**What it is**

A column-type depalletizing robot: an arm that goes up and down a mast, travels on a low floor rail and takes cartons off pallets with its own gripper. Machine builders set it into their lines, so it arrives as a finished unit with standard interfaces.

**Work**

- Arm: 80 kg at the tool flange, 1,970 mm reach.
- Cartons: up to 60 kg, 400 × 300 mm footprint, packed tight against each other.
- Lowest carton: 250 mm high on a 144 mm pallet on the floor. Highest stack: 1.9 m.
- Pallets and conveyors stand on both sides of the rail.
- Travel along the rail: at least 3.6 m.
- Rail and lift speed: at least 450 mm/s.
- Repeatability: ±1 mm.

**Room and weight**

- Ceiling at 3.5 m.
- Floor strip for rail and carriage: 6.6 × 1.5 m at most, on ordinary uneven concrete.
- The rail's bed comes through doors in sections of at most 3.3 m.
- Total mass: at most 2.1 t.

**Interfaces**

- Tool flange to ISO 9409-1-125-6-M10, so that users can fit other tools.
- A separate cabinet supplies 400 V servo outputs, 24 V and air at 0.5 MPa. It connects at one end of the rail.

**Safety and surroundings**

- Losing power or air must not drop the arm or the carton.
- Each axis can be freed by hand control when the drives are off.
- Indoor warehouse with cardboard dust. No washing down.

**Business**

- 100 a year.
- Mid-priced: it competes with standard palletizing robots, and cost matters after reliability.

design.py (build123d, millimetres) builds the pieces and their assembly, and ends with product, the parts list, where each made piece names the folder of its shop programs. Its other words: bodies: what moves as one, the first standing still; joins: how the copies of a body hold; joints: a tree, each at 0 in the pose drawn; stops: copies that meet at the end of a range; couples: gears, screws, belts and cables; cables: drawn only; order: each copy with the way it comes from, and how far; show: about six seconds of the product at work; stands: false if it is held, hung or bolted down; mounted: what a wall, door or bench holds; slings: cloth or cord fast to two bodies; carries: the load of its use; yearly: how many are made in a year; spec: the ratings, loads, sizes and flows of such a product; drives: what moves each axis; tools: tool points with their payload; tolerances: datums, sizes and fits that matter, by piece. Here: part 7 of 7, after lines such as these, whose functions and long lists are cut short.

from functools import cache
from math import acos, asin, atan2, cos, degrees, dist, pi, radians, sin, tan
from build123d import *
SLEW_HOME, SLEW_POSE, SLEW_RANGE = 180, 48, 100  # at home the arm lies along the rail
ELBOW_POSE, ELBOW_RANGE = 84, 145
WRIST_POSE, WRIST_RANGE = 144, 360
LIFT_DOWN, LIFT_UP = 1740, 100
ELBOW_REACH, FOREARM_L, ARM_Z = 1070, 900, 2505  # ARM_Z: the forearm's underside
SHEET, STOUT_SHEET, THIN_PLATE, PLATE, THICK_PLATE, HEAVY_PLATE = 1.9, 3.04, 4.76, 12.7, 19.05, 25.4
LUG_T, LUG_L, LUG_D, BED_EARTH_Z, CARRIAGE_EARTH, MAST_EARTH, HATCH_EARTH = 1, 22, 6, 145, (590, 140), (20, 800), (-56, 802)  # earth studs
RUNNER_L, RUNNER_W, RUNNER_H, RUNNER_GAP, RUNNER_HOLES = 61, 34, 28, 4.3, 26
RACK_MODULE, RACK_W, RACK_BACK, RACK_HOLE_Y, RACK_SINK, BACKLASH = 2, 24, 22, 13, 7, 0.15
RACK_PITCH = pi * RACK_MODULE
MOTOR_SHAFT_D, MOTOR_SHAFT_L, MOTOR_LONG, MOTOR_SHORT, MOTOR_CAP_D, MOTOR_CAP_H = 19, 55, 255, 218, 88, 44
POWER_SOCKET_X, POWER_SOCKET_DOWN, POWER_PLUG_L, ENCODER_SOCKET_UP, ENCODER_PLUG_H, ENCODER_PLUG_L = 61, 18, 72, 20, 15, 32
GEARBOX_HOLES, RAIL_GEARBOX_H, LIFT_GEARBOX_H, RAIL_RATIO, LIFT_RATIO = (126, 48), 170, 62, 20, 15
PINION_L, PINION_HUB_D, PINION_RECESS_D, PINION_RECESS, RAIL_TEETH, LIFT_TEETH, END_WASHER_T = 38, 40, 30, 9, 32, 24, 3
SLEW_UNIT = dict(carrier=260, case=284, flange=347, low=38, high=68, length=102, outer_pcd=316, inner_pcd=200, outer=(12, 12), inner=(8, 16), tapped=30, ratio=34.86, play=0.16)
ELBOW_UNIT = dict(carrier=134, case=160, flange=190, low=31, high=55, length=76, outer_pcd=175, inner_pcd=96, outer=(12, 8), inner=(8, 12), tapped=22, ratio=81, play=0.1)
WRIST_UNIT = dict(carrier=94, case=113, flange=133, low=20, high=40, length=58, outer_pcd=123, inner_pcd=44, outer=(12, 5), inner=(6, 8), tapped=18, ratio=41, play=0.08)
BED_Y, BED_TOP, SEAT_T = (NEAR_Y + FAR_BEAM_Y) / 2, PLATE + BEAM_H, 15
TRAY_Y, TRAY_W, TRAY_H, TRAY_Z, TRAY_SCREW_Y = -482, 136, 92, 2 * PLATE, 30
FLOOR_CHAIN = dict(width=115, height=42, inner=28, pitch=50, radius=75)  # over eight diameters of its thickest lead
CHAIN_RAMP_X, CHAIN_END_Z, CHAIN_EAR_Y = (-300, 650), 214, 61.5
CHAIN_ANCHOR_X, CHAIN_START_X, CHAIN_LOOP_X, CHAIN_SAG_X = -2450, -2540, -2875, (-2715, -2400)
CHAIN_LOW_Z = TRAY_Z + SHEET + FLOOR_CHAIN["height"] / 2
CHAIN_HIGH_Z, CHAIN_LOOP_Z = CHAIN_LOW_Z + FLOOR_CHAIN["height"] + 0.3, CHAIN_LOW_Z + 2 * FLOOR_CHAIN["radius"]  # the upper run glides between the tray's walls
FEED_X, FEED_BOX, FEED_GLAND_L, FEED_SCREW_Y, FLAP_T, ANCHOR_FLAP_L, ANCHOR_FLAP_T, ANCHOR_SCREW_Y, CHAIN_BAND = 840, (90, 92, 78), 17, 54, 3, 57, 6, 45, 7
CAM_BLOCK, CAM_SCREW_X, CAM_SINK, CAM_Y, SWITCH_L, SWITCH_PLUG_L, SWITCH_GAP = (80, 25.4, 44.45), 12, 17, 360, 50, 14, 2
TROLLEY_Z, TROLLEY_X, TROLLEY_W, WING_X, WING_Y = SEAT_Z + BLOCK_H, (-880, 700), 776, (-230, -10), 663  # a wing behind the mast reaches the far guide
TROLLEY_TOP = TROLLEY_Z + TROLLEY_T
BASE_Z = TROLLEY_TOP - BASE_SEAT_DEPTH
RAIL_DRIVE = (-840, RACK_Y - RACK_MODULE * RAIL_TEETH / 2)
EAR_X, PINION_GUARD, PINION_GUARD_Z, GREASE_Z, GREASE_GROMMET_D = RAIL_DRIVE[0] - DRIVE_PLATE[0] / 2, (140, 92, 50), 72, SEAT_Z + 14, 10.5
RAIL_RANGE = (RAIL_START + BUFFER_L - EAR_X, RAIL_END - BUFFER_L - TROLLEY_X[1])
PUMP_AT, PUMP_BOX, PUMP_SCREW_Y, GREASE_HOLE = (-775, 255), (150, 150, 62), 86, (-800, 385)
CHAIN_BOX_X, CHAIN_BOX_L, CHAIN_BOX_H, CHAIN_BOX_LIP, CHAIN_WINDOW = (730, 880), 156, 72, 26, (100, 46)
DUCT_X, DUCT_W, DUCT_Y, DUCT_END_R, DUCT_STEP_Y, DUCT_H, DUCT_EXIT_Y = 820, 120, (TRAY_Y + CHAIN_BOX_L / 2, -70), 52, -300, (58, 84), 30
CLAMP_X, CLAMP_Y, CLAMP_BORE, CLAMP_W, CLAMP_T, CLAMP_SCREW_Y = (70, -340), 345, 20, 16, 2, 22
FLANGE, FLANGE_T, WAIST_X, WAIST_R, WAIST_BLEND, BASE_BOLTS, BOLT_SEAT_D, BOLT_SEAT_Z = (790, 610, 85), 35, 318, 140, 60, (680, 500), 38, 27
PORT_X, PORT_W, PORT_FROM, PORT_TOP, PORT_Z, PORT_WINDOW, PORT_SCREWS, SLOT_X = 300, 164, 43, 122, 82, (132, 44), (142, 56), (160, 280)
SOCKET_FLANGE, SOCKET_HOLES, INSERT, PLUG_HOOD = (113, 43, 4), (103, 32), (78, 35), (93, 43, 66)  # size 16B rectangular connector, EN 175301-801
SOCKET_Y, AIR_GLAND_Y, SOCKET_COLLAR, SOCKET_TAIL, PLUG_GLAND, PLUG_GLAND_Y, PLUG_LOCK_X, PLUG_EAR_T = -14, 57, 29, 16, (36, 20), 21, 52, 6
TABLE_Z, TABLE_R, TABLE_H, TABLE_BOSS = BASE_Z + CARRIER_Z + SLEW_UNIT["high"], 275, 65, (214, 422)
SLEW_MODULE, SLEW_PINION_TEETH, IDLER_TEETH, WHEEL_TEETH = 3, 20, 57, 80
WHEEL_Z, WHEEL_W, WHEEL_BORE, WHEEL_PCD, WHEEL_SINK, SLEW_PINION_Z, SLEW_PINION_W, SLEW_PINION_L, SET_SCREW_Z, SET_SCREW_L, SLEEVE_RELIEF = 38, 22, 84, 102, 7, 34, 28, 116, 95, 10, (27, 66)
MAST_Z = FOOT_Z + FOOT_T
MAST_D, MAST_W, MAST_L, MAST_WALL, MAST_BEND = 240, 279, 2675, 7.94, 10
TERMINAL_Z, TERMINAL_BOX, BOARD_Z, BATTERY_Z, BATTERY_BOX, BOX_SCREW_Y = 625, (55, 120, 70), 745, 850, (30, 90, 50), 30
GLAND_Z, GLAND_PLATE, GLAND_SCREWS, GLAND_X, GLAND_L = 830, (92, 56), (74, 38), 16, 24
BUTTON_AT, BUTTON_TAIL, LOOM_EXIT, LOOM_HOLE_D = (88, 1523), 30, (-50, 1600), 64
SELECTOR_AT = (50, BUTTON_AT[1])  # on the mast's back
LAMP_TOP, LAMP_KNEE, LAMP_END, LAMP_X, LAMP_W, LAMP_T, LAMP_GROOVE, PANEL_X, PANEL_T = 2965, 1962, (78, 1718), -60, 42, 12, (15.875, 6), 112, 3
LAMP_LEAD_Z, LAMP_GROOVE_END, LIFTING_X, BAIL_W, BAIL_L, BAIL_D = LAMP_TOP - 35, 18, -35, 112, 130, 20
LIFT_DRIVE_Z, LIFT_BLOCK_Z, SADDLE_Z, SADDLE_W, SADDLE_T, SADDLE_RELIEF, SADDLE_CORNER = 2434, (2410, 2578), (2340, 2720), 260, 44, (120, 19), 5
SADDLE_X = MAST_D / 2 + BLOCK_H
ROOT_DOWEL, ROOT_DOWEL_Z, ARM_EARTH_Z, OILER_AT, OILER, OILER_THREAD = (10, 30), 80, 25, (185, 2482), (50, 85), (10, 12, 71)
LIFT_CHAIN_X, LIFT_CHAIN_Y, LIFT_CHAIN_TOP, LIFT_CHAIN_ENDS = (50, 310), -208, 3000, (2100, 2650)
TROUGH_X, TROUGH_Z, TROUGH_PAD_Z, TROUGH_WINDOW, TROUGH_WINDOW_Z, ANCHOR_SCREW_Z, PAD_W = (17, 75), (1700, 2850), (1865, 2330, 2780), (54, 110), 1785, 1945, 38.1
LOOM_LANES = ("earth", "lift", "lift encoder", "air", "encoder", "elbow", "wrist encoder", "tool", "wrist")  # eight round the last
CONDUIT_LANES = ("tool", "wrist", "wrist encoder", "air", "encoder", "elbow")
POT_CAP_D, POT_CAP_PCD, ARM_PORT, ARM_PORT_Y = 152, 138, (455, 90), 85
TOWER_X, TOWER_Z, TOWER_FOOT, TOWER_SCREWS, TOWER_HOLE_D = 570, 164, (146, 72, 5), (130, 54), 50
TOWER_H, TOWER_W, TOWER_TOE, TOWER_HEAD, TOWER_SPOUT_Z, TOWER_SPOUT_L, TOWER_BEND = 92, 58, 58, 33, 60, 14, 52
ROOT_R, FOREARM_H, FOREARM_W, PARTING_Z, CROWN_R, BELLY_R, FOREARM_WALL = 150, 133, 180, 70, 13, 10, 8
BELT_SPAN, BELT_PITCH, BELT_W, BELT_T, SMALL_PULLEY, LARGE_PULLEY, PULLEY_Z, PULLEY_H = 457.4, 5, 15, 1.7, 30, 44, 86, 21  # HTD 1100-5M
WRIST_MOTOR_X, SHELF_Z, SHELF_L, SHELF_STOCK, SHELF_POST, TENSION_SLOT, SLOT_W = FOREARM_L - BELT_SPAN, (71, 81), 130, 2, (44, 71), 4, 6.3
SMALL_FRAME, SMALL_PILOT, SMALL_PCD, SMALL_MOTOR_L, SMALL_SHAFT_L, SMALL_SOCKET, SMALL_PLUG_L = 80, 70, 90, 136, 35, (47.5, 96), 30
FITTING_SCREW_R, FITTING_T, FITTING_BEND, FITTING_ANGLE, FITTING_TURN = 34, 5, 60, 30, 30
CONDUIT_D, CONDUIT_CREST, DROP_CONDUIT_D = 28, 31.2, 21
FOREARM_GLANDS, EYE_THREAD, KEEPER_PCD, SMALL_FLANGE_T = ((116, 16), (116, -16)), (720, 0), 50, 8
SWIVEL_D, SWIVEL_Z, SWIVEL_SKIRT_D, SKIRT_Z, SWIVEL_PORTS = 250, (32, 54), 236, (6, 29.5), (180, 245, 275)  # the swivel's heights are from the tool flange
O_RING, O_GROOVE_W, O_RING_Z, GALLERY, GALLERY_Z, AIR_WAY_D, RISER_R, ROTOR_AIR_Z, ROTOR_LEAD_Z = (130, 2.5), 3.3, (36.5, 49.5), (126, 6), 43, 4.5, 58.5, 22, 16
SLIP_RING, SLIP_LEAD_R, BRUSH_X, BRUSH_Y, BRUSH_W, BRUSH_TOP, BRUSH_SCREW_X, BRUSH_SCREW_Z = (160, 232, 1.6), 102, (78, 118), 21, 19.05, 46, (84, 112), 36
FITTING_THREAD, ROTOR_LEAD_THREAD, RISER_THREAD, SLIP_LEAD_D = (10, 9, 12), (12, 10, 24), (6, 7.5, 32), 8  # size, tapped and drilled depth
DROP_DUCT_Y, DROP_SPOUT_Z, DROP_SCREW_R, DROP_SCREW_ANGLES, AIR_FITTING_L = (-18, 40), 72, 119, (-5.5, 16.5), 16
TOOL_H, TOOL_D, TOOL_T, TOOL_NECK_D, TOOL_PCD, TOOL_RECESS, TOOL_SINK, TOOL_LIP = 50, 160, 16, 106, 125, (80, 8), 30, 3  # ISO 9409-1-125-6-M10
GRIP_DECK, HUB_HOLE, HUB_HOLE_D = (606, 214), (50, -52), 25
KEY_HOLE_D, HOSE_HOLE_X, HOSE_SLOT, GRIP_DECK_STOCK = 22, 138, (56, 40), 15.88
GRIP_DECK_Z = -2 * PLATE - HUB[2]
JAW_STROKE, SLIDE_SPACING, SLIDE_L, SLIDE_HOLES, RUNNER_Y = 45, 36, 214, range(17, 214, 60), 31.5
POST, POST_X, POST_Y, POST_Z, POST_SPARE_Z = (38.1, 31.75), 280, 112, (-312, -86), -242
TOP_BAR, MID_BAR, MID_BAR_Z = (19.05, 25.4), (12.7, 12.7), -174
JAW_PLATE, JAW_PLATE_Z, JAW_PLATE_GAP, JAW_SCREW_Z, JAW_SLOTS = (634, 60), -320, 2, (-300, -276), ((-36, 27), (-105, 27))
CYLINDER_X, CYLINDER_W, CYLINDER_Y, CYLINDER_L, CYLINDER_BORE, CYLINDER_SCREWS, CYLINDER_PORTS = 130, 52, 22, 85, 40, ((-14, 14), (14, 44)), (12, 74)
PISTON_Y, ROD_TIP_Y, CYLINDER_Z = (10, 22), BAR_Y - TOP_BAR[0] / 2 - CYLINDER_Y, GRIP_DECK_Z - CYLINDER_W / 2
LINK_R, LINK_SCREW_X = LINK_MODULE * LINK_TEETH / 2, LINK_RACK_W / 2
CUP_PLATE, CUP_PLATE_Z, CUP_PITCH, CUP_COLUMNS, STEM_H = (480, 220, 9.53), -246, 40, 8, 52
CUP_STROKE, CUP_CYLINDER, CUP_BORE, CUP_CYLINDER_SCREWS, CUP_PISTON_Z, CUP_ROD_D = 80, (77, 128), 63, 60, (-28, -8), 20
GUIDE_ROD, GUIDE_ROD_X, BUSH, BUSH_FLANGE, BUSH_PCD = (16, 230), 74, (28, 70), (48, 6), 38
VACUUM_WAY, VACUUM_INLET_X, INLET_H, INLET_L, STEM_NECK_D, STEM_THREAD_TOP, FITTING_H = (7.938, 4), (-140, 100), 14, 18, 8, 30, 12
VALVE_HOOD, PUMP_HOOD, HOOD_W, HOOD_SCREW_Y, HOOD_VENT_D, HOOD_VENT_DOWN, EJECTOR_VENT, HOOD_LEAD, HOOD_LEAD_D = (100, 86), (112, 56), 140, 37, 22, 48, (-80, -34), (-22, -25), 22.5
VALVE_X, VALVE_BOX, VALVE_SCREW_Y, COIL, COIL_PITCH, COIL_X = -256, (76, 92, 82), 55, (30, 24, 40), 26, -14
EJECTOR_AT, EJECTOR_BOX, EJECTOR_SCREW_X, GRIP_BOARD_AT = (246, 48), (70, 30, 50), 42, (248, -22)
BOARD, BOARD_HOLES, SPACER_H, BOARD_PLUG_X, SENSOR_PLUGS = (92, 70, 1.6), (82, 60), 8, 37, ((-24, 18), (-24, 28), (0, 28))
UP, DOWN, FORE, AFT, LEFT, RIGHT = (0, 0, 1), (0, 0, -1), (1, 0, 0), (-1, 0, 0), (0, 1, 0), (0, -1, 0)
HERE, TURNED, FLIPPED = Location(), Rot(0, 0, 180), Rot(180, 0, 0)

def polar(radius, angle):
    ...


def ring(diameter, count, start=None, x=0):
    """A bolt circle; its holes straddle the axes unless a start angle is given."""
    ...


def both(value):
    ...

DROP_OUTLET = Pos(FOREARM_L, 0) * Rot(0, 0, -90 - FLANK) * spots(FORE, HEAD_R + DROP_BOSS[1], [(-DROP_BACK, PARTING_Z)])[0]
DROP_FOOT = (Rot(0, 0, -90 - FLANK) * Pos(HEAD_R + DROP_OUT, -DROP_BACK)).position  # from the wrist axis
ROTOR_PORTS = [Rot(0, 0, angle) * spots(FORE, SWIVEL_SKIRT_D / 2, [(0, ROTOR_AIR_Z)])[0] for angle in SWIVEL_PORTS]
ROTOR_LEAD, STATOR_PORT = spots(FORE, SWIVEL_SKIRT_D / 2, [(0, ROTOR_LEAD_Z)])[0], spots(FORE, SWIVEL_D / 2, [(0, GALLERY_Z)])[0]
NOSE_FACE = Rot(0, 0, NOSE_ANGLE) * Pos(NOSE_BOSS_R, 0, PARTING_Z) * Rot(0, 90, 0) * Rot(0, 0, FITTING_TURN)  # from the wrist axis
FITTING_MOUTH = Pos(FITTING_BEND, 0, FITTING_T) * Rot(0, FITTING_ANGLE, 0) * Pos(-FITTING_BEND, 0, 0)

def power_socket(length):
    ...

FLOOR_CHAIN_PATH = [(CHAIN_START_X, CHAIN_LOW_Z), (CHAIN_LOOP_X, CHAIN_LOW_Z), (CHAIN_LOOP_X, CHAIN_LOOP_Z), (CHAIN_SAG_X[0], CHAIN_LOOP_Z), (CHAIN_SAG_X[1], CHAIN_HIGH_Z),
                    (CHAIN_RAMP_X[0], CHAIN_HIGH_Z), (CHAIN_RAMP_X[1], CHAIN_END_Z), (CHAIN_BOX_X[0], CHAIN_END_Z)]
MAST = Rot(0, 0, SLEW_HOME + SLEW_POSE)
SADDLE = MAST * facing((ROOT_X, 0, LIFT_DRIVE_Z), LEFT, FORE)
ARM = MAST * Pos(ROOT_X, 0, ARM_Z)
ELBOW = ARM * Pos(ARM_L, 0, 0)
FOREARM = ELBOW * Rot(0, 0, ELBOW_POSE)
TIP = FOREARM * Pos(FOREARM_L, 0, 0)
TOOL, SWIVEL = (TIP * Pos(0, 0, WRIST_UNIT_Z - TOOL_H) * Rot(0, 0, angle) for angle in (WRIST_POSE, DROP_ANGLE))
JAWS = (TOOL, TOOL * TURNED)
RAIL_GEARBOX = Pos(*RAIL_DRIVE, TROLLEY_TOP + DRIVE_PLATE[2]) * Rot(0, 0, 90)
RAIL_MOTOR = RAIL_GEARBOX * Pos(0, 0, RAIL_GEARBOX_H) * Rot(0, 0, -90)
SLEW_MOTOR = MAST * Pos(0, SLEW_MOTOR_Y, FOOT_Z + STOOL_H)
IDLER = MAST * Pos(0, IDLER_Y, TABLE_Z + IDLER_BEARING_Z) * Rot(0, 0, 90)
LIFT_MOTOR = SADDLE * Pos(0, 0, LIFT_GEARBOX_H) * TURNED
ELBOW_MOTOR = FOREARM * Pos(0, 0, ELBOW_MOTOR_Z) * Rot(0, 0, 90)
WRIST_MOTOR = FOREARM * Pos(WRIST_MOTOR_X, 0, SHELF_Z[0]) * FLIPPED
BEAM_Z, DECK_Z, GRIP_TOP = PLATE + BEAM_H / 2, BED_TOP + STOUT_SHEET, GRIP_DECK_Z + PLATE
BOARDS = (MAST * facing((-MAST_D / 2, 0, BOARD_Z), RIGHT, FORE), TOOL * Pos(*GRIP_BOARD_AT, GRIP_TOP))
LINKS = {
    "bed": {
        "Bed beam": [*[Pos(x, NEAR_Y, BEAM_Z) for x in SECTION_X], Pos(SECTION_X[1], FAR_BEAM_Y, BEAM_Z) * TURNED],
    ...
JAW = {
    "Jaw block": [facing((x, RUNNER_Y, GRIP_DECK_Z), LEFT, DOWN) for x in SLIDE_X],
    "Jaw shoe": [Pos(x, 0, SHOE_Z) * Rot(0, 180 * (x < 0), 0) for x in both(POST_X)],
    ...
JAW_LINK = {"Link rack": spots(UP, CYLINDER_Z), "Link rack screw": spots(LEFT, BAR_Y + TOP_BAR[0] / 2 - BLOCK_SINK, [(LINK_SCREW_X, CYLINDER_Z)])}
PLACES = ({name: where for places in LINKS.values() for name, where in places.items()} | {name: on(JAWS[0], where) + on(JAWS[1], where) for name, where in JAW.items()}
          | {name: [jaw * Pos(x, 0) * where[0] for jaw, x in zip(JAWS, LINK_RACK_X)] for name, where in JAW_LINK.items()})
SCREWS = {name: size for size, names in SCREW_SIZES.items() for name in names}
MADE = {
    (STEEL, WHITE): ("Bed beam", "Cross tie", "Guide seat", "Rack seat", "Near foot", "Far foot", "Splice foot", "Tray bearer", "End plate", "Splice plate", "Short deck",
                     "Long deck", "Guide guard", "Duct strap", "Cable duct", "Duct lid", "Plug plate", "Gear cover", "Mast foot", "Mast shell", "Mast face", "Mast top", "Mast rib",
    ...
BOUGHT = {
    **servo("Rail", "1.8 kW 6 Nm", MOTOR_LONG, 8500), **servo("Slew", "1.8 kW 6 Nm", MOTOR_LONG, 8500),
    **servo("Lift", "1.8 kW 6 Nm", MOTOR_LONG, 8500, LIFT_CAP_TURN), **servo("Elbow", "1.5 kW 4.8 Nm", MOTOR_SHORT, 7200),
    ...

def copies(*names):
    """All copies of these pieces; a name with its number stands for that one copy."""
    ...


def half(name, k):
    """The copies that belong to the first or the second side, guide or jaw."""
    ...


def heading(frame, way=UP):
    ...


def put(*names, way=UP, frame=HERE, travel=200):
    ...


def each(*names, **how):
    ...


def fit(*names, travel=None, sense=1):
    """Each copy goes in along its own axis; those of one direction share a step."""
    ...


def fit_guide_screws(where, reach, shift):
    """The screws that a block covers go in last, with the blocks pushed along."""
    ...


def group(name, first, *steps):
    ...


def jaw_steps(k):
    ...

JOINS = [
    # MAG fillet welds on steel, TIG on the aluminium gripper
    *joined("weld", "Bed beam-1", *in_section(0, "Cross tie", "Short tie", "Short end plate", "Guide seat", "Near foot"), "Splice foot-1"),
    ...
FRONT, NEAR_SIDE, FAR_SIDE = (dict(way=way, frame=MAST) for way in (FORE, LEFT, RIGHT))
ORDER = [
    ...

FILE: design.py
    group("cups", ["Cup plate"], *each("Groove cover", "Suction cup", way=DOWN), *fit("Cup nut", "Vacuum inlet", "Guide rod", "Cup plate screw")),
    group("gripper", ["Gripper deck"], *each("Gripper hub", "Hub gusset", "Adapter plate", "Centring ring", "Tool dowel"),
          *[put(f"Jaw guide-{k}", f"Jaw block-{k}", f"Jaw block-{other}", way=DOWN) for k, other in enumerate((6, 5, 8, 7), 1)],
          *fit_guide_screws("Jaw", RUNNER_L / 2, JAW_STROKE), *fit("Hub grommet"),
          *[put(*unit, way=DOWN) for unit in (*zip(copies("Jaw cylinder"), copies("Cylinder rod")), ("Cup cylinder", "Cup piston"))], put("Jaw shoe", way=DOWN),
          *fit("Cylinder screw", "Shoe screw", "Cup cylinder screw"), *fit("Rod bush", "Rod bush screw", travel=160),
          *fit("Valve terminal", "Vacuum ejector", "Air unit screw", "Gripper board spacer", "Gripper board", "Gripper board screw", travel=125)),
    put("@gripper", way=DOWN), *fit("Adapter screw", travel=280), *jaw_steps(0), *jaw_steps(1), *each("Link pinion", "Link stud", way=DOWN, travel=250),
    put("@cups", way=DOWN, travel=320), *fit("Cup piston screw"),
    *each("Valve hood", "Ejector hood", travel=110), *fit("Hood screw", "Hood grommet", "Valve coil"),
    group("hatch", ["Mast hatch"], *each("Terminal block", "Encoder battery", **FRONT), *fit("Hatch box screw", "Mast board spacer", "Spacer screw", "Mast board", "Mast board screw"),
          *fit("Hatch earth screw", "Hatch earth lug", "Hatch earth nut")),
    *fit("Mast earth lug", "Mast earth screw", travel=300), put("@hatch", way=AFT, frame=MAST), *fit("Hatch screw", "Gland plate", "Gland plate screw", "Mast gland", "Brake button", "Brake selector", "Mast grommet"),
    *each("LED strip", "Light diffuser", "Dark panel", **NEAR_SIDE),
    put("Chain trough", **FAR_SIDE), *fit("Trough screw"), put("Lift chain", "Lift chain anchor", **FRONT), put("Chain bracket", **FRONT),
    *fit("Lift anchor screw", "Chain bracket screw", "Lift chain screw", "Rack oiler"),
]


# ================================================================ cable ways
def via(body, frame, *points):
    """Corners of a cable's way; a fourth number is the radius of the bend there."""
    return [(body, (frame * Pos(*p[:3])).position, p[3] if len(p) > 3 else 0) for p in points]


def beside(way, shift):
    """The way of a cable that starts this far beside the given one and keeps its place in the bundle."""
    runs = [(b[1] - a[1]).normalized() for a, b in zip(way, way[1:])]
    shifted = []
    for (body, point, radius), before, after in zip(way, runs[:1] + runs, runs + runs[-1:]):
        mitre = (before + after).normalized()
        shift -= before * (shift.dot(mitre) / before.dot(mitre))
        shifted.append((body, point + shift, radius))
    return shifted


def cable(diameter, way, finish="black rubber"):
    """Straight runs between the corners, and bends of three and a half diameters where no radius is given."""
    runs = [b[1] - a[1] for a, b in zip(way, way[1:])]
    through = [[*way[0][:2], runs[0].normalized()]]
    for k, ((body, corner, radius), before, after) in enumerate(zip(way[1:], runs, runs[1:])):
        a, b, turn = before.normalized(), after.normalized(), radians(before.get_angle(after))
        room = min(before.length * (0.5 if k else 0.98), after.length * (0.5 if k < len(runs) - 2 else 0.98))
        leg = min(max((radius or 3.5 * diameter) * tan(turn / 2), 2 * diameter), room)
        middle = corner + (b - a) * (leg / (2 + 2 * cos(turn / 2)))
        for point, direction in ((corner - a * leg, a), *[(middle, (a + b).normalized())] * (turn > 1), (corner + b * leg, b)):
            if (point - through[-1][1]).length > 3:
                through.append([body, point, direction])
    if (way[-1][1] - through[-1][1]).length < 3:
        through.pop()
    return {"d": diameter, "finish": finish, "through": through + [[*way[-1][:2], runs[-1].normalized()]]}


def to_power(body, motor, length, lead=36):
    return via(body, motor * power_socket(length), (0, 0, POWER_PLUG_L + lead), (0, 0, POWER_PLUG_L))


def to_encoder(body, axis, lead=36):
    return via(body, PLACES[f"{axis} encoder plug"][0], (ENCODER_PLUG_L + lead, 0, ENCODER_PLUG_H), (ENCODER_PLUG_L, 0, ENCODER_PLUG_H))


def floor_way(lane):
    """From the feed socket through the floor chain and the duct, down on to the carriage."""
    y, bend, duct = TRAY_Y + lane, FLOOR_CHAIN["radius"] + 8, DUCT_X - lane
    return (via("bed", HERE, (FEED_X - FEED_BOX[0] / 2 - FEED_GLAND_L, y, CHAIN_LOW_Z), (CHAIN_ANCHOR_X, y, CHAIN_LOW_Z))
            + via("chain loop", HERE, *[(x, y, z, bend) for x, z in FLOOR_CHAIN_PATH[1:5]])
            + via("carriage", HERE, (CHAIN_RAMP_X[0], y, CHAIN_HIGH_Z), (CHAIN_RAMP_X[1], y, CHAIN_END_Z), (duct, y, CHAIN_END_Z), (duct, DUCT_EXIT_Y - lane, CHAIN_END_Z),
                  (CHAIN_BOX_X[0] - 45, DUCT_EXIT_Y - lane, CHAIN_END_Z - 10, 90)))


def bundle(way, count, radius):
    """The ways of this many leads that lie round a way which starts along x."""
    return [beside(way, Vector(0, *p)) for p in ring(2 * radius, count)]


def trunk_way(lane, y, end):
    return floor_way(lane) + via("carriage", HERE, (590, 0.8 * y, TROLLEY_TOP + 24, 110), (PORT_X + 165, y, BASE_Z + PORT_Z, 80), (end, y, BASE_Z + PORT_Z))


def riser_way(y, start, tube):
    """From the plug plate under the base's floor and up its place in the cable tube to the terminals."""
    foot = -92, -2 * tube[1]
    return (via("carriage", HERE, (start, y, BASE_Z + PORT_Z), (SLOT_X[1] - 25, y, BASE_Z + PORT_Z), (SLOT_X[0] + 10, 1.4 * tube[1], BASE_Z + 13), (*tube, BASE_Z + 13), (*tube, MAST_Z + 20))
            + via("mast", MAST, (*foot, TERMINAL_Z - 80, 80), (*foot, TERMINAL_Z - TERMINAL_BOX[2] / 2)))


def rear_way(y, z):
    """Over the base's far lobe and through the clamps to the rail drive, as one of three."""
    lobe, level = BASE_Z + FLANGE_T + 14, BASE_Z + CLAMP_BORE / 2
    way = floor_way(-26) + via("carriage", HERE, (300, 150, lobe, 70), (275, CLAMP_Y, lobe, 55), (130, CLAMP_Y, level, 90), (CLAMP_X[1] - 40, CLAMP_Y, level))
    return beside(way, Vector(0, y, z))


def from_terminals(y, z, reach=45):
    front = TERMINAL_BOX[0] - MAST_D / 2
    return via("mast", MAST, (front, y, TERMINAL_Z + z), (front + reach, y, TERMINAL_Z + z, 45))


def from_mast_board(plug, reach):
    return via("mast", BOARDS[0], (*SENSOR_PLUGS[plug], SPACER_H + BOARD[2]), (*SENSOR_PLUGS[plug], reach))


NOSE, GUIDE_FOOT_Y = TIP * NOSE_FACE, TOWER_W / 2 + TOWER_SPOUT_L - TOWER_BEND
# The conduit is held at both ends; its free loop of 2 m reaches round the elbow's barrel when the forearm folds the other way.
CONDUIT = (via("arm", ARM, (TOWER_X, TOWER_W / 2 + TOWER_SPOUT_L, TOWER_Z + TOWER_SPOUT_Z), (TOWER_X, 75, TOWER_Z + TOWER_SPOUT_Z, 110))
           + via("forearm", FOREARM, (560, 325, -10, 1200), (1400, 450, -20, 110), (1460, 250, -50, 110))
           + via("forearm", NOSE * FITTING_MOUTH, (0, 0, 120, 110), (0, 0, 0)))
LOOM = (from_terminals(-32, 0, 140)  # its bow lets the hatch tilt out
        + via("mast", MAST, (LOOM_EXIT[0], -32, LOOM_EXIT[1], 50), (LOOM_EXIT[0], LIFT_CHAIN_Y, LOOM_EXIT[1], 50), (LOOM_EXIT[0], LIFT_CHAIN_Y, TROUGH_WINDOW_Z - 75, 60),
              (LIFT_CHAIN_X[0], LIFT_CHAIN_Y, TROUGH_WINDOW_Z + 35, 60))
        + via("arm", MAST, *[(x, LIFT_CHAIN_Y, LIFT_CHAIN_TOP, 150) for x in LIFT_CHAIN_X], (LIFT_CHAIN_X[1], LIFT_CHAIN_Y, ARM_Z + ARM_PORT[1], 42))
        + via("arm", ARM, (ARM_PORT[0], -150, ARM_PORT[1], 48)))
IN_ARM = via("arm", ARM, *[(x, GUIDE_FOOT_Y, ARM_PORT[1], TOWER_BEND) for x in (ARM_PORT[0], TOWER_X)], (TOWER_X, GUIDE_FOOT_Y, TOWER_Z + TOWER_SPOUT_Z, TOWER_BEND))


def loom_way(lead):
    """Up the mast and through the lift chain."""
    k = LOOM_LANES.index(lead)
    return beside(LOOM + IN_ARM, heading(MAST, (0, *polar(11 * (k < 8), 45 * k))))[:len(LOOM)]


def lift_lead(lead, to_plug):
    down = loom_way(lead)[:9]
    return down[:8] + [("arm", Vector(down[8][1].X, down[8][1].Y, to_plug[0][1].Z), 40)] + to_plug


def conduit_way(lead):
    """On from the loom as one of six, through the arm and the conduit to the forearm's tip."""
    knee = FITTING_T + FITTING_BEND * tan(radians(FITTING_ANGLE / 2))
    way = LOOM + IN_ARM + CONDUIT[1:-1] + via("forearm", NOSE, (0, 0, knee, FITTING_BEND), (0, 0, -50)) + via("forearm", TIP, (0, 68, 52))
    return loom_way(lead) + beside(way, heading(MAST, (0, *polar(8.2, 60 * CONDUIT_LANES.index(lead)))))[len(LOOM):]


def elbow_lead(lead, gland, level, *over):
    """Back along the forearm and up through a gland: it turns with its motor."""
    return conduit_way(lead) + via("forearm", FOREARM, (WRIST_MOTOR_X - 70, 58, level), (*gland, level + 26), (*gland, FOREARM_H + 65), *over)


DROP = (via("forearm", FOREARM * DROP_OUTLET, (0, 0, 0))
        + via("forearm", TIP, (DROP_FOOT.X, DROP_FOOT.Y, PARTING_Z, 78)) + via("forearm", SWIVEL, (DROP_FOOT.length, 0, DROP_SPOUT_Z - 10)))
SWIVEL_PORT_R, HOOD_LEAD_Z, BOARD_TOP = SWIVEL_SKIRT_D / 2 + AIR_FITTING_L, GRIP_TOP + PUMP_HOOD[1] + HOOD_LEAD[1], GRIP_TOP + SPACER_H + BOARD[2]
LOOP = via("gripper", TOOL, (SWIVEL_PORT_R, 0, ROTOR_LEAD_Z), (250, 0, ROTOR_LEAD_Z, 200), (415, 100, ROTOR_LEAD_Z, 60), (440, HOOD_LEAD[0], HOOD_LEAD_Z, 60),
           (GRIP_DECK[0] / 2, HOOD_LEAD[0], HOOD_LEAD_Z))


def drop_way(z, *ends):
    """Down the short conduit and through the duct to the swivel."""
    way = via("forearm", FOREARM * DROP_OUTLET, (0, 0, -165)) + DROP[1:2] + via("forearm", SWIVEL, (DROP_FOOT.length, 0, ends[0][2]))
    return beside(way, Vector(0, 0, z)) + via("forearm", SWIVEL, *ends)


def to_lug(body, where):
    level = (LUG_D + LUG_T) / 2
    return via(body, PLACES[f"{where} earth lug"][0], (LUG_L + 30, 0, level), (LUG_L, 0, level))


def earth_lead(way, body, where):
    return cable(4, way + to_lug(body, where), "#8fb52a plastic")


def on_gripper(diameter, *points):
    return cable(diameter, via("gripper", TOOL, *points))


def from_valves(x, y, z, port=-68):
    """Out of the valve terminal and down through the deck."""
    return (VALVE_FACE, y, port), (x, y, port), (x, y, z)


def through_hub(y, z):
    return [(x, HUB_HOLE[0] + y, HUB_HOLE[1] + z) for x in both(HOSE_HOLE_X - 4)]


def jaw_hoses(side):
    """To both ends of a jaw's first cylinder, and on from their tees to the second."""
    (cap, rod), x, z = (side * (CYLINDER_Y + y) for y in CYLINDER_PORTS), CYLINDER_X, CYLINDER_Z - CYLINDER_W / 2 - FITTING_H / 2
    return [on_gripper(6, *from_valves(-x, side * 7, z), (-x, cap - side * 6, z)), on_gripper(6, *from_valves(-x - 31, side * 14, z), (-x - 31, rod, z), (-x - 6, rod, z)),
            on_gripper(6, (6 - x, cap, z), (0, cap + side * 16, z), (x - 6, cap, z)), on_gripper(6, (6 - x, rod, z), (x - 6, rod, z))]


def vacuum_hose(side, *start):
    """Down through the deck to the cup plate, in a loop that gives the cups their stroke."""
    loop, top, end = side * (POST_X + 20), MID_BAR_Z + 12, CUP_PLATE_Z + INLET_H
    return cable(8, via("gripper", TOOL, *start, (side * HOSE_HOLE_X, 0, start[-1][2]), (side * HOSE_HOLE_X, 0, top), (loop, 0, top))
                 + via("cups", TOOL, (loop, 0, end), (VACUUM_INLET_X[side > 0] + side * INLET_L, 0, end)))


def to_board(plug):
    """Down on to a plug of the gripper's board."""
    return [(GRIP_BOARD_AT[0] + plug[0], GRIP_BOARD_AT[1] + plug[1], BOARD_TOP + z) for z in (25, 0)]


EJECTOR_FACE, VALVE_FACE = EJECTOR_AT[0] - EJECTOR_BOX[0] / 2, VALVE_X + VALVE_BOX[0] / 2
PLUG_TAIL_X, TERMINAL_TOP = PORT_X + THIN_PLATE + SOCKET_COLLAR + PLUG_HOOD[2] + PLUG_GLAND[1], TERMINAL_Z + TERMINAL_BOX[2] / 2
TRUNKS = ((9, 4, 6.5, 29, SOCKET_Y - PLUG_GLAND_Y, (4, -13)), (7, 5, 6.1, 8, SOCKET_Y + PLUG_GLAND_Y, (8, 9)))  # lead, count, radius, lane, port, place in the tube
CABLES = [
    # trunks
    *[cable(d, lead) for d, count, radius, lane, y, tube in TRUNKS
      for way in (trunk_way(lane, y, PLUG_TAIL_X), riser_way(y, PORT_X + THIN_PLATE - SOCKET_TAIL, tube)) for lead in bundle(way, count, radius)],
    cable(10, trunk_way(-9, AIR_GLAND_Y, PORT_X) + riser_way(AIR_GLAND_Y, PORT_X, (-8, 18))[1:]),
    # earth
    earth_lead(via("bed", HERE, *[(FEED_X, TRAY_Y + 25, z) for z in (TRAY_Z + SHEET + FEED_BOX[2], BED_EARTH_Z)]), "bed", "Bed"),
    earth_lead(floor_way(-40), "carriage", "Carriage"), earth_lead(from_terminals(45, 0, 120), "mast", "Mast"),
    earth_lead(via("mast", MAST, (8 - MAST_D / 2, HATCH_EARTH[0], TERMINAL_TOP)), "mast", "Hatch"), earth_lead(lift_lead("earth", to_lug("arm", "Arm"))[:-2], "arm", "Arm"),
    # rail drive
    cable(9, rear_way(4.5, 0) + via("carriage", HERE, (-660, 455, TROLLEY_TOP + 8)) + to_power("carriage", RAIL_MOTOR, MOTOR_LONG, 45)),
    cable(7, rear_way(-3.5, -3) + via("carriage", HERE, (-735, 470, TROLLEY_TOP + 6)) + to_encoder("carriage", "Rail", 70)),
    cable(5, rear_way(-3, 4) + via("carriage", HERE, (-560, PUMP_AT[1], TROLLEY_TOP + 20, 80), (PUMP_AT[0] + PUMP_BOX[0] / 2, PUMP_AT[1], TROLLEY_TOP + 20))),
    cable(4, via("carriage", PLACES["Rail switch"][0], (0, 0, SWITCH_L + SWITCH_PLUG_L), (0, 0, 85), (-15, PUMP_AT[1] + PUMP_BOX[1] / 2 - CAM_Y, 85))),
    cable(4, via("carriage", HERE, (GREASE_HOLE[0], PUMP_AT[1] + PUMP_BOX[1] / 2, TROLLEY_TOP + 25), (*GREASE_HOLE, TROLLEY_TOP + 25), (*GREASE_HOLE, GREASE_Z),
                 *[(RAIL_DRIVE[0], RAIL_DRIVE[1] - y, GREASE_Z) for y in (85, 36)])),
    # mast
    cable(9, from_terminals(12, 20, 85) + via("mast", MAST, (GLAND_X, 12, GLAND_Z), (GLAND_X, 205, GLAND_Z), (60, 220, 715, 80), (170, 235, 690)) + to_power("mast", SLEW_MOTOR, MOTOR_LONG)),
    cable(7, from_terminals(24, 20) + via("mast", MAST, (-GLAND_X, 24, GLAND_Z), (-GLAND_X, 190, GLAND_Z)) + to_encoder("mast", "Slew", 60)),
    *[cable(4, from_mast_board(plug, reach) + via("mast", switch, (0, 0, 95), (0, 0, SWITCH_L + SWITCH_PLUG_L))) for switch, plug, reach in zip(PLACES["Lift switch"], (1, 0), (70, 130))],
    cable(7, from_terminals(36, 20, 25) + via("mast", PLACES["Brake selector"][0], (0, -2, -80), (0, -2, -BUTTON_TAIL))),
    cable(4, via("mast", PLACES["Brake selector"][0], (0, 4, -BUTTON_TAIL)) + via("mast", PLACES["Brake button"][0], (0, 0, SELECTOR_AT[0] - MAST_W / 2), (0, 0, -BUTTON_TAIL))),
    cable(4, via("mast", BOARDS[0], (20, BOARD_Z - TERMINAL_TOP, 32), (BOARD_PLUG_X, 0, 32), (BOARD_PLUG_X, 0, SPACER_H + BOARD[2]))),
    cable(4, via("mast", BOARDS[0], (-BOARD_PLUG_X, 0, SPACER_H + BOARD[2]), (-BOARD_PLUG_X, 0, 60)) + via("mast", MAST, (LAMP_X, 90, LAMP_LEAD_Z), (LAMP_X, MAST_W / 2, LAMP_LEAD_Z))),
    cable(4, via("mast", BOARDS[0], (0, BOARD_Z - TERMINAL_TOP, 48), (0, BOARD_Z - BATTERY_Z, 48), (0, BOARD_Z - BATTERY_Z, BATTERY_BOX[0]))),
    # arm
    cable(9, lift_lead("lift", to_power("arm", LIFT_MOTOR, MOTOR_LONG, 70))), cable(7, lift_lead("lift encoder", to_encoder("arm", "Lift", 28))),
    cable(4, via("arm", MAST, *[(OILER_AT[0], y, OILER_AT[1]) for y in (8 - SADDLE_W / 2, -40)], *[(MAST_D / 2 + RACK_W / 2, -8, z) for z in (OILER_AT[1], LIFT_DRIVE_Z + 28)])),
    cable(9, elbow_lead("elbow", FOREARM_GLANDS[0], 52, (70, 168, 215)) + to_power("forearm", ELBOW_MOTOR, MOTOR_SHORT)),
    cable(7, elbow_lead("encoder", FOREARM_GLANDS[1], 36, (125, 105, 240)) + to_encoder("forearm", "Elbow", 75)),
    cable(CONDUIT_D, CONDUIT),
    cable(DROP_CONDUIT_D, DROP), cable(16, LOOP),
    cable(9, conduit_way("wrist") + via("forearm", WRIST_MOTOR, (200, 0, 28), (SMALL_SOCKET[0], 0, 28), (SMALL_SOCKET[0], 0, SMALL_SOCKET[1] - SMALL_PLUG_L))),
    cable(7, conduit_way("wrist encoder") + via("forearm", WRIST_MOTOR, (330, -50, 20), (160, SMALL_SOCKET[0], 20), (0, SMALL_SOCKET[0], 28), (0, SMALL_SOCKET[0], SMALL_SOCKET[1] - SMALL_PLUG_L))),
    cable(7, conduit_way("tool") + drop_way(4.5, *[(x, BRUSH_Y, BRUSH_TOP - 6) for x in (BRUSH_X[1] + 32, BRUSH_X[1])])),
    cable(8, conduit_way("air") + drop_way(-4, (SWIVEL_D / 2 + AIR_FITTING_L, 0, GALLERY_Z))),
    # gripper
    cable(6, LOOP[:-1] + via("gripper", TOOL, (GRIP_BOARD_AT[0] + BOARD_PLUG_X, HOOD_LEAD[0], HOOD_LEAD_Z), (GRIP_BOARD_AT[0] + BOARD_PLUG_X, HOOD_LEAD[0], BOARD_TOP))),
    on_gripper(8, (-SWIVEL_PORT_R, 0, ROTOR_AIR_Z), (-155, 0, ROTOR_AIR_Z), (-192, 0, -22), (VALVE_FACE, 0, -22)),
    on_gripper(5, (VALVE_FACE, 34, -62), *through_hub(0, -6.5), *to_board((-BOARD_PLUG_X, 0))),
    *jaw_hoses(1), *jaw_hoses(-1),
    *[on_gripper(6, *from_valves(-118, y, z, -58), (-CUP_CYLINDER[0] / 2, 1.8 * y, z)) for y, z in ((-14, -125), (14, -125))],
    *[on_gripper(d, (VALVE_FACE, 34, port), *through_hub(y, z), (EJECTOR_FACE, HUB_HOLE[0] + y, HUB_HOLE[1] + z)) for d, port, y, z in ((8, -50, 4.5, 0), (6, -38, 0, 6))],  # supply, blow-off
    vacuum_hose(-1, (EJECTOR_FACE, HUB_HOLE[0] - 4.5, HUB_HOLE[1]), through_hub(-4.5, 0)[0]), vacuum_hose(1, *[(x, HUB_HOLE[0] + 4, -70) for x in (EJECTOR_FACE, HOSE_HOLE_X + 8)]),
    on_gripper(3, (CYLINDER_X + 20, CYLINDER_Y, CYLINDER_Z), *[(CYLINDER_X + 20, 8, z) for z in (CYLINDER_Z, BOARD_TOP + 25)], *to_board(SENSOR_PLUGS[1])),
    on_gripper(3, (CUP_CYLINDER[0] / 2, -26, -120), *[(CYLINDER_X - 10, -12, z) for z in (-120, BOARD_TOP + 25)], *to_board(SENSOR_PLUGS[0])),
    cable(3, via("gripper", BOARDS[1], (0, EJECTOR_AT[1] - EJECTOR_BOX[1] / 2 - GRIP_BOARD_AT[1], 30), (*SENSOR_PLUGS[2], 30), (*SENSOR_PLUGS[2], SPACER_H + BOARD[2]))),
]


# ================================================================ the product
def joint(name, kind, base, moves, frame, span=None, way=UP):
    return {"name": name, "type": kind, "on": base, "moves": moves, "at": frame.position, "axis": heading(frame, way)} | ({"range": list(span)} if span else {})


def spindle(name, base, frame):
    return joint(name, "hinge", base, name, frame)


def couple(follows, drive, ratio, follower, driver, **more):
    return {"follows": follows, "drive": drive, "ratio": ratio, "between": copies(follower, driver), **more}


def servo_drive(axis, rated, peak, speed):
    return {"joint": axis.lower(), "by": copies(f"{axis} motor", f"{axis} rotor"), "rated": rated, "peak": peak, "speed": speed, "brake": True}


product = {
    "name": "Column depalletizer robot on a floor rail",
    "yearly": 100,
    "pieces": {name: {"folder": name.lower().replace(" ", "_"), "material": material, "finish": finish} for (material, finish), names in MADE.items() for name in names}
    | dict.fromkeys(("Mast board", "Gripper board"), {"folder": "output_board", "material": "FR4", "finish": "green plastic"})
    | {name: {"bought": f"{standard} {'M' * (standard != 'TAPPING')}{size}x{length}"} for name, (standard, size, length) in SCREWS.items()} | BOUGHT,
    "bodies": {body: copies(*places) for body, places in LINKS.items()} | {f"jaw {k + 1}": [copy for name in JAW | JAW_LINK for copy in half(name, k)] for k in (0, 1)},
    "joins": JOINS,
    "slings": [[bellows, "mast", "arm"] for bellows in copies("Lower bellows", "Upper bellows")],
    "joints": [
        joint("rail", "slide", "bed", "carriage", Pos(0, BED_Y, TROLLEY_Z), RAIL_RANGE, FORE),
        joint("slew", "hinge", "carriage", "mast", Pos(0, 0, TABLE_Z), [a - SLEW_POSE for a in both(SLEW_RANGE)]),
        joint("lift", "slide", "mast", "arm", MAST * Pos(SADDLE_X, 0, LIFT_DRIVE_Z), (-LIFT_DOWN, LIFT_UP)),
        joint("elbow", "hinge", "arm", "forearm", ELBOW, [a - ELBOW_POSE for a in both(ELBOW_RANGE)]),
        joint("wrist", "hinge", "forearm", "gripper", TIP, [a - WRIST_POSE for a in both(WRIST_RANGE)]),
        *[joint(f"jaw {k + 1}", "slide", "gripper", f"jaw {k + 1}", JAWS[k] * Pos(0, RUNNER_Y, CYLINDER_Z), (0, JAW_STROKE), LEFT) for k in (0, 1)],
        joint("cups", "slide", "gripper", "cups", TOOL * Pos(0, 0, GRIP_DECK_Z - BUSH[1] / 2), (0, CUP_STROKE), DOWN),
        joint("chain loop", "slide", "bed", "chain loop", Pos(CHAIN_LOOP_X, TRAY_Y, CHAIN_LOW_Z), [end / 2 for end in RAIL_RANGE], FORE),
        spindle("link pinion", "gripper", PLACES["Link pinion"][0]),
        spindle("rail pinion", "carriage", RAIL_GEARBOX), spindle("rail rotor", "carriage", RAIL_MOTOR),
        spindle("slew wheel", "mast", Pos(0, 0, TABLE_Z + WHEEL_Z)), spindle("slew idler", "mast", IDLER), spindle("slew rotor", "mast", SLEW_MOTOR),
        spindle("lift pinion", "arm", SADDLE), spindle("lift rotor", "arm", LIFT_MOTOR), spindle("elbow rotor", "forearm", ELBOW_MOTOR),
        spindle("wrist shaft", "forearm", TIP * Pos(0, 0, PULLEY_Z)), spindle("wrist rotor", "forearm", FOREARM * Pos(WRIST_MOTOR_X, 0, PULLEY_Z)),
    ],

    "stops": [  # the slew's pin and the elbow's pads meet just beyond the controller's ranges
        *[{"joint": "rail", "at": at, "between": ["Rail carriage-1", f"Rail buffer-{k}"]} for at, k in zip(RAIL_RANGE, (3, 1))],
        *[{"joint": "lift", "at": at, "between": [f"Striker-{k}", f"Lift buffer-{k}"]} for at, k in ((-LIFT_DOWN, 1), (LIFT_UP, 2))],
        *[{"joint": f"jaw {k}", "at": at, "between": [f"Cylinder rod-{2 * k}", f"Jaw cylinder-{2 * k}"]} for k in (1, 2) for at in (0, JAW_STROKE)],
        *[{"joint": "cups", "at": at, "between": ["Cup piston-1", "Cup cylinder-1"]} for at in (0, CUP_STROKE)],
    ],
    "couples": [
        couple("rail pinion", "rail", 360 / (RAIL_TEETH * RACK_PITCH), "Rail pinion", "Floor rack"),
        couple("rail rotor", "rail pinion", RAIL_RATIO, "Rail gearbox input", "Rail gearbox output", unit=True),
        couple("slew wheel", "slew", SLEW_UNIT["ratio"], "Slew reducer input", "Slew reducer carrier", unit=True),
        couple("slew idler", "slew wheel", -WHEEL_TEETH / IDLER_TEETH, "Slew idler", "Slew wheel"),
        couple("slew rotor", "slew idler", -IDLER_TEETH / SLEW_PINION_TEETH, "Slew pinion", "Slew idler"),
        couple("lift pinion", "lift", 360 / (LIFT_TEETH * RACK_PITCH), "Lift pinion", "Lift rack"),
        couple("lift rotor", "lift pinion", LIFT_RATIO, "Lift gearbox input", "Lift gearbox output", unit=True),
        couple("elbow rotor", "elbow", -ELBOW_UNIT["ratio"], "Elbow reducer input", "Elbow reducer carrier", unit=True),
        couple("wrist shaft", "wrist", WRIST_UNIT["ratio"], "Wrist reducer input", "Wrist reducer carrier", unit=True),
        {"follows": "wrist rotor", "drive": "wrist shaft", "between": ["Small pulley-1", "Large pulley-1"], "belt": "Wrist belt-1"},
        couple("link pinion", "jaw 1", degrees(1 / LINK_R), "Link pinion", "Link rack-1"),
        couple("jaw 2", "link pinion", radians(LINK_R), "Link rack-2", "Link pinion"),
        {"follows": "chain loop", "drive": "rail", "ratio": 0.5, "cable": True},
    ],
    "drives": [
        servo_drive("Rail", 3300, 4500, 500), servo_drive("Slew", 660, 1980, 129), servo_drive("Lift", 3300, 6000, 500),  # the slides are held to 144 Nm at their pinions
        servo_drive("Elbow", 305, 915, 222), servo_drive("Wrist", 110, 330, 298),
        {"joint": "jaw 1", "by": ["Jaw cylinder-2", "Cylinder rod-2"], "rated": 950, "peak": 1050, "speed": 200},  # two cylinders a jaw, closing on their rod sides at 0.5 MPa
        {"joint": "cups", "by": ["Cup cylinder-1", "Cup piston-1"], "rated": 1250, "peak": 1400, "speed": 200},
    ],
    # A 400 x 300 carton covers 16 cups, which hold 1470 N at the 40 kPa of porous board; the rubber jaws alone hold 1140 N at a friction of 0.6.
    "tools": [{"on": "Cup plate-1", "at": (TOOL * Pos(0, 0, JAW_PLATE_Z)).position, "payload_kg": 60}],  # with the 32 kg gripper, 1000 of the elbow bearing's 1666 Nm
    # Supply, all from the controller cabinet (three-phase 380 V, 8 kVA with the rail; it holds the breakers) through the feed socket:
    #   five servo drive outputs, 400 V: rail, slew and lift 3.5 A (10.5 A peak), elbow 3 A (9 A), wrist 1.6 A (4.8 A), on 1 mm2 cores with earth;
    #   24 V 5 A for the five brakes, each on its drive's brake output, in the motor's power lead;
    #   24 V 1 A, not cut by the stop button and backed by a 2 Ah battery in the cabinet, with which the button on the mast frees the one brake that the selector names; the drives then short their
    #   windings, the lift's also without power, so that the lift only creeps down;
    #   5 V 1 A for the five encoders, each on its drive's feedback input; the 3.6 V battery in the mast keeps their turn counts;
    #   24 V 2 A for signals, fused at 1 A on each output board; air at 0.5 MPa.
    # Rail motor, its encoder, and the lubricator with the rail sensor have their own leads in the floor chain. Four 9 mm power leads (12 phases, 8 brake
    # cores, earth), five 7 mm signal leads (24 encoder cores; 16 for boards and brake release) and the air hose run to the base's plug and on to the
    # terminal block, where the leads of the slew, lift, elbow and wrist motors start; they are threaded through their glands from the motors' side.
    # The mast board switches the light strip and passes both lift sensors on. Tool signals and air end at the swivel and start again on its rotor;
    # the gripper board switches the coils of jaws, cup stroke and blow-off and the ejector's valve, and takes the reed and vacuum switches.
    # Bed, carriage, mast, hatch and arm have earth studs; the forearm is earthed by its two motors' cores and bare flanges. The gripper has 24 V only.
    # The console's stop button drops two contactors and the drives' safe torque off, and the brakes close. Without current the ejector keeps
    # sucking, the cups rise and the jaws close; without air, check valves keep the cylinders' pressure, and the jaws hold the carton.
    "cables": CABLES,
    "order": ORDER,
    "show": [
        {"light": True, "seconds": 0.2},
        {"move": {"lift": -950, "slew": 22, "elbow": -35, "wrist": -13, "jaw 1": JAW_STROKE, "cups": CUP_STROKE}, "seconds": 2},
        {"move": {"lift": -450, "cups": 0}, "seconds": 1},
        {"move": {"jaw 1": 22}, "seconds": 0.3},
        {"move": {"rail": -1200, "slew": -108, "elbow": -148, "wrist": 140}, "seconds": 2.4},
        {"move": {"lift": -900}, "seconds": 1},
        {"move": {"jaw 1": JAW_STROKE}, "seconds": 0.3},
        {"move": {"cups": CUP_STROKE}, "seconds": 0.4},
        {"move": {"rail": 0, "slew": 0, "lift": 0, "elbow": 0, "wrist": 0, "jaw 1": 0, "cups": 0}, "seconds": 2.4},
    ],
    # Dowel holes are reamed through their mates at a trial assembly, and the pieces stay together as a set.
    "tolerances": {"together": [["Base", "Rail carriage"], ["Gear cover", "Turntable"], ["Mast foot", "Turntable"], ["Mast foot", "Gear cover"], ["Inner arm", "Lift carriage"]]},
    "stands": False,
    "mounted": copies("Floor anchor", "Near foot", "Far foot"),
    "carries": [{"on": ["Cup plate-1"], "newtons": 590}],
    "spec": {"grams": 689000 + 1050000,
             "mates": [["Tool flange-1", f"PCD {TOOL_PCD}"]],
             "flows": [{"of": "air", "bar": 5, "bore": 4, "in": (SWIVEL * STATOR_PORT * Pos(0, 0, -FITTING_THREAD[1])).position,
                        "out": (TOOL * ROTOR_PORTS[0] * Pos(0, 0, -FITTING_THREAD[1])).position}],  # through the swivel
             "loads": [{"on": "Tool flange-1", "newtons": 900, "way": DOWN}, {"joint": "jaw 1", "newtons": 950}]},
}
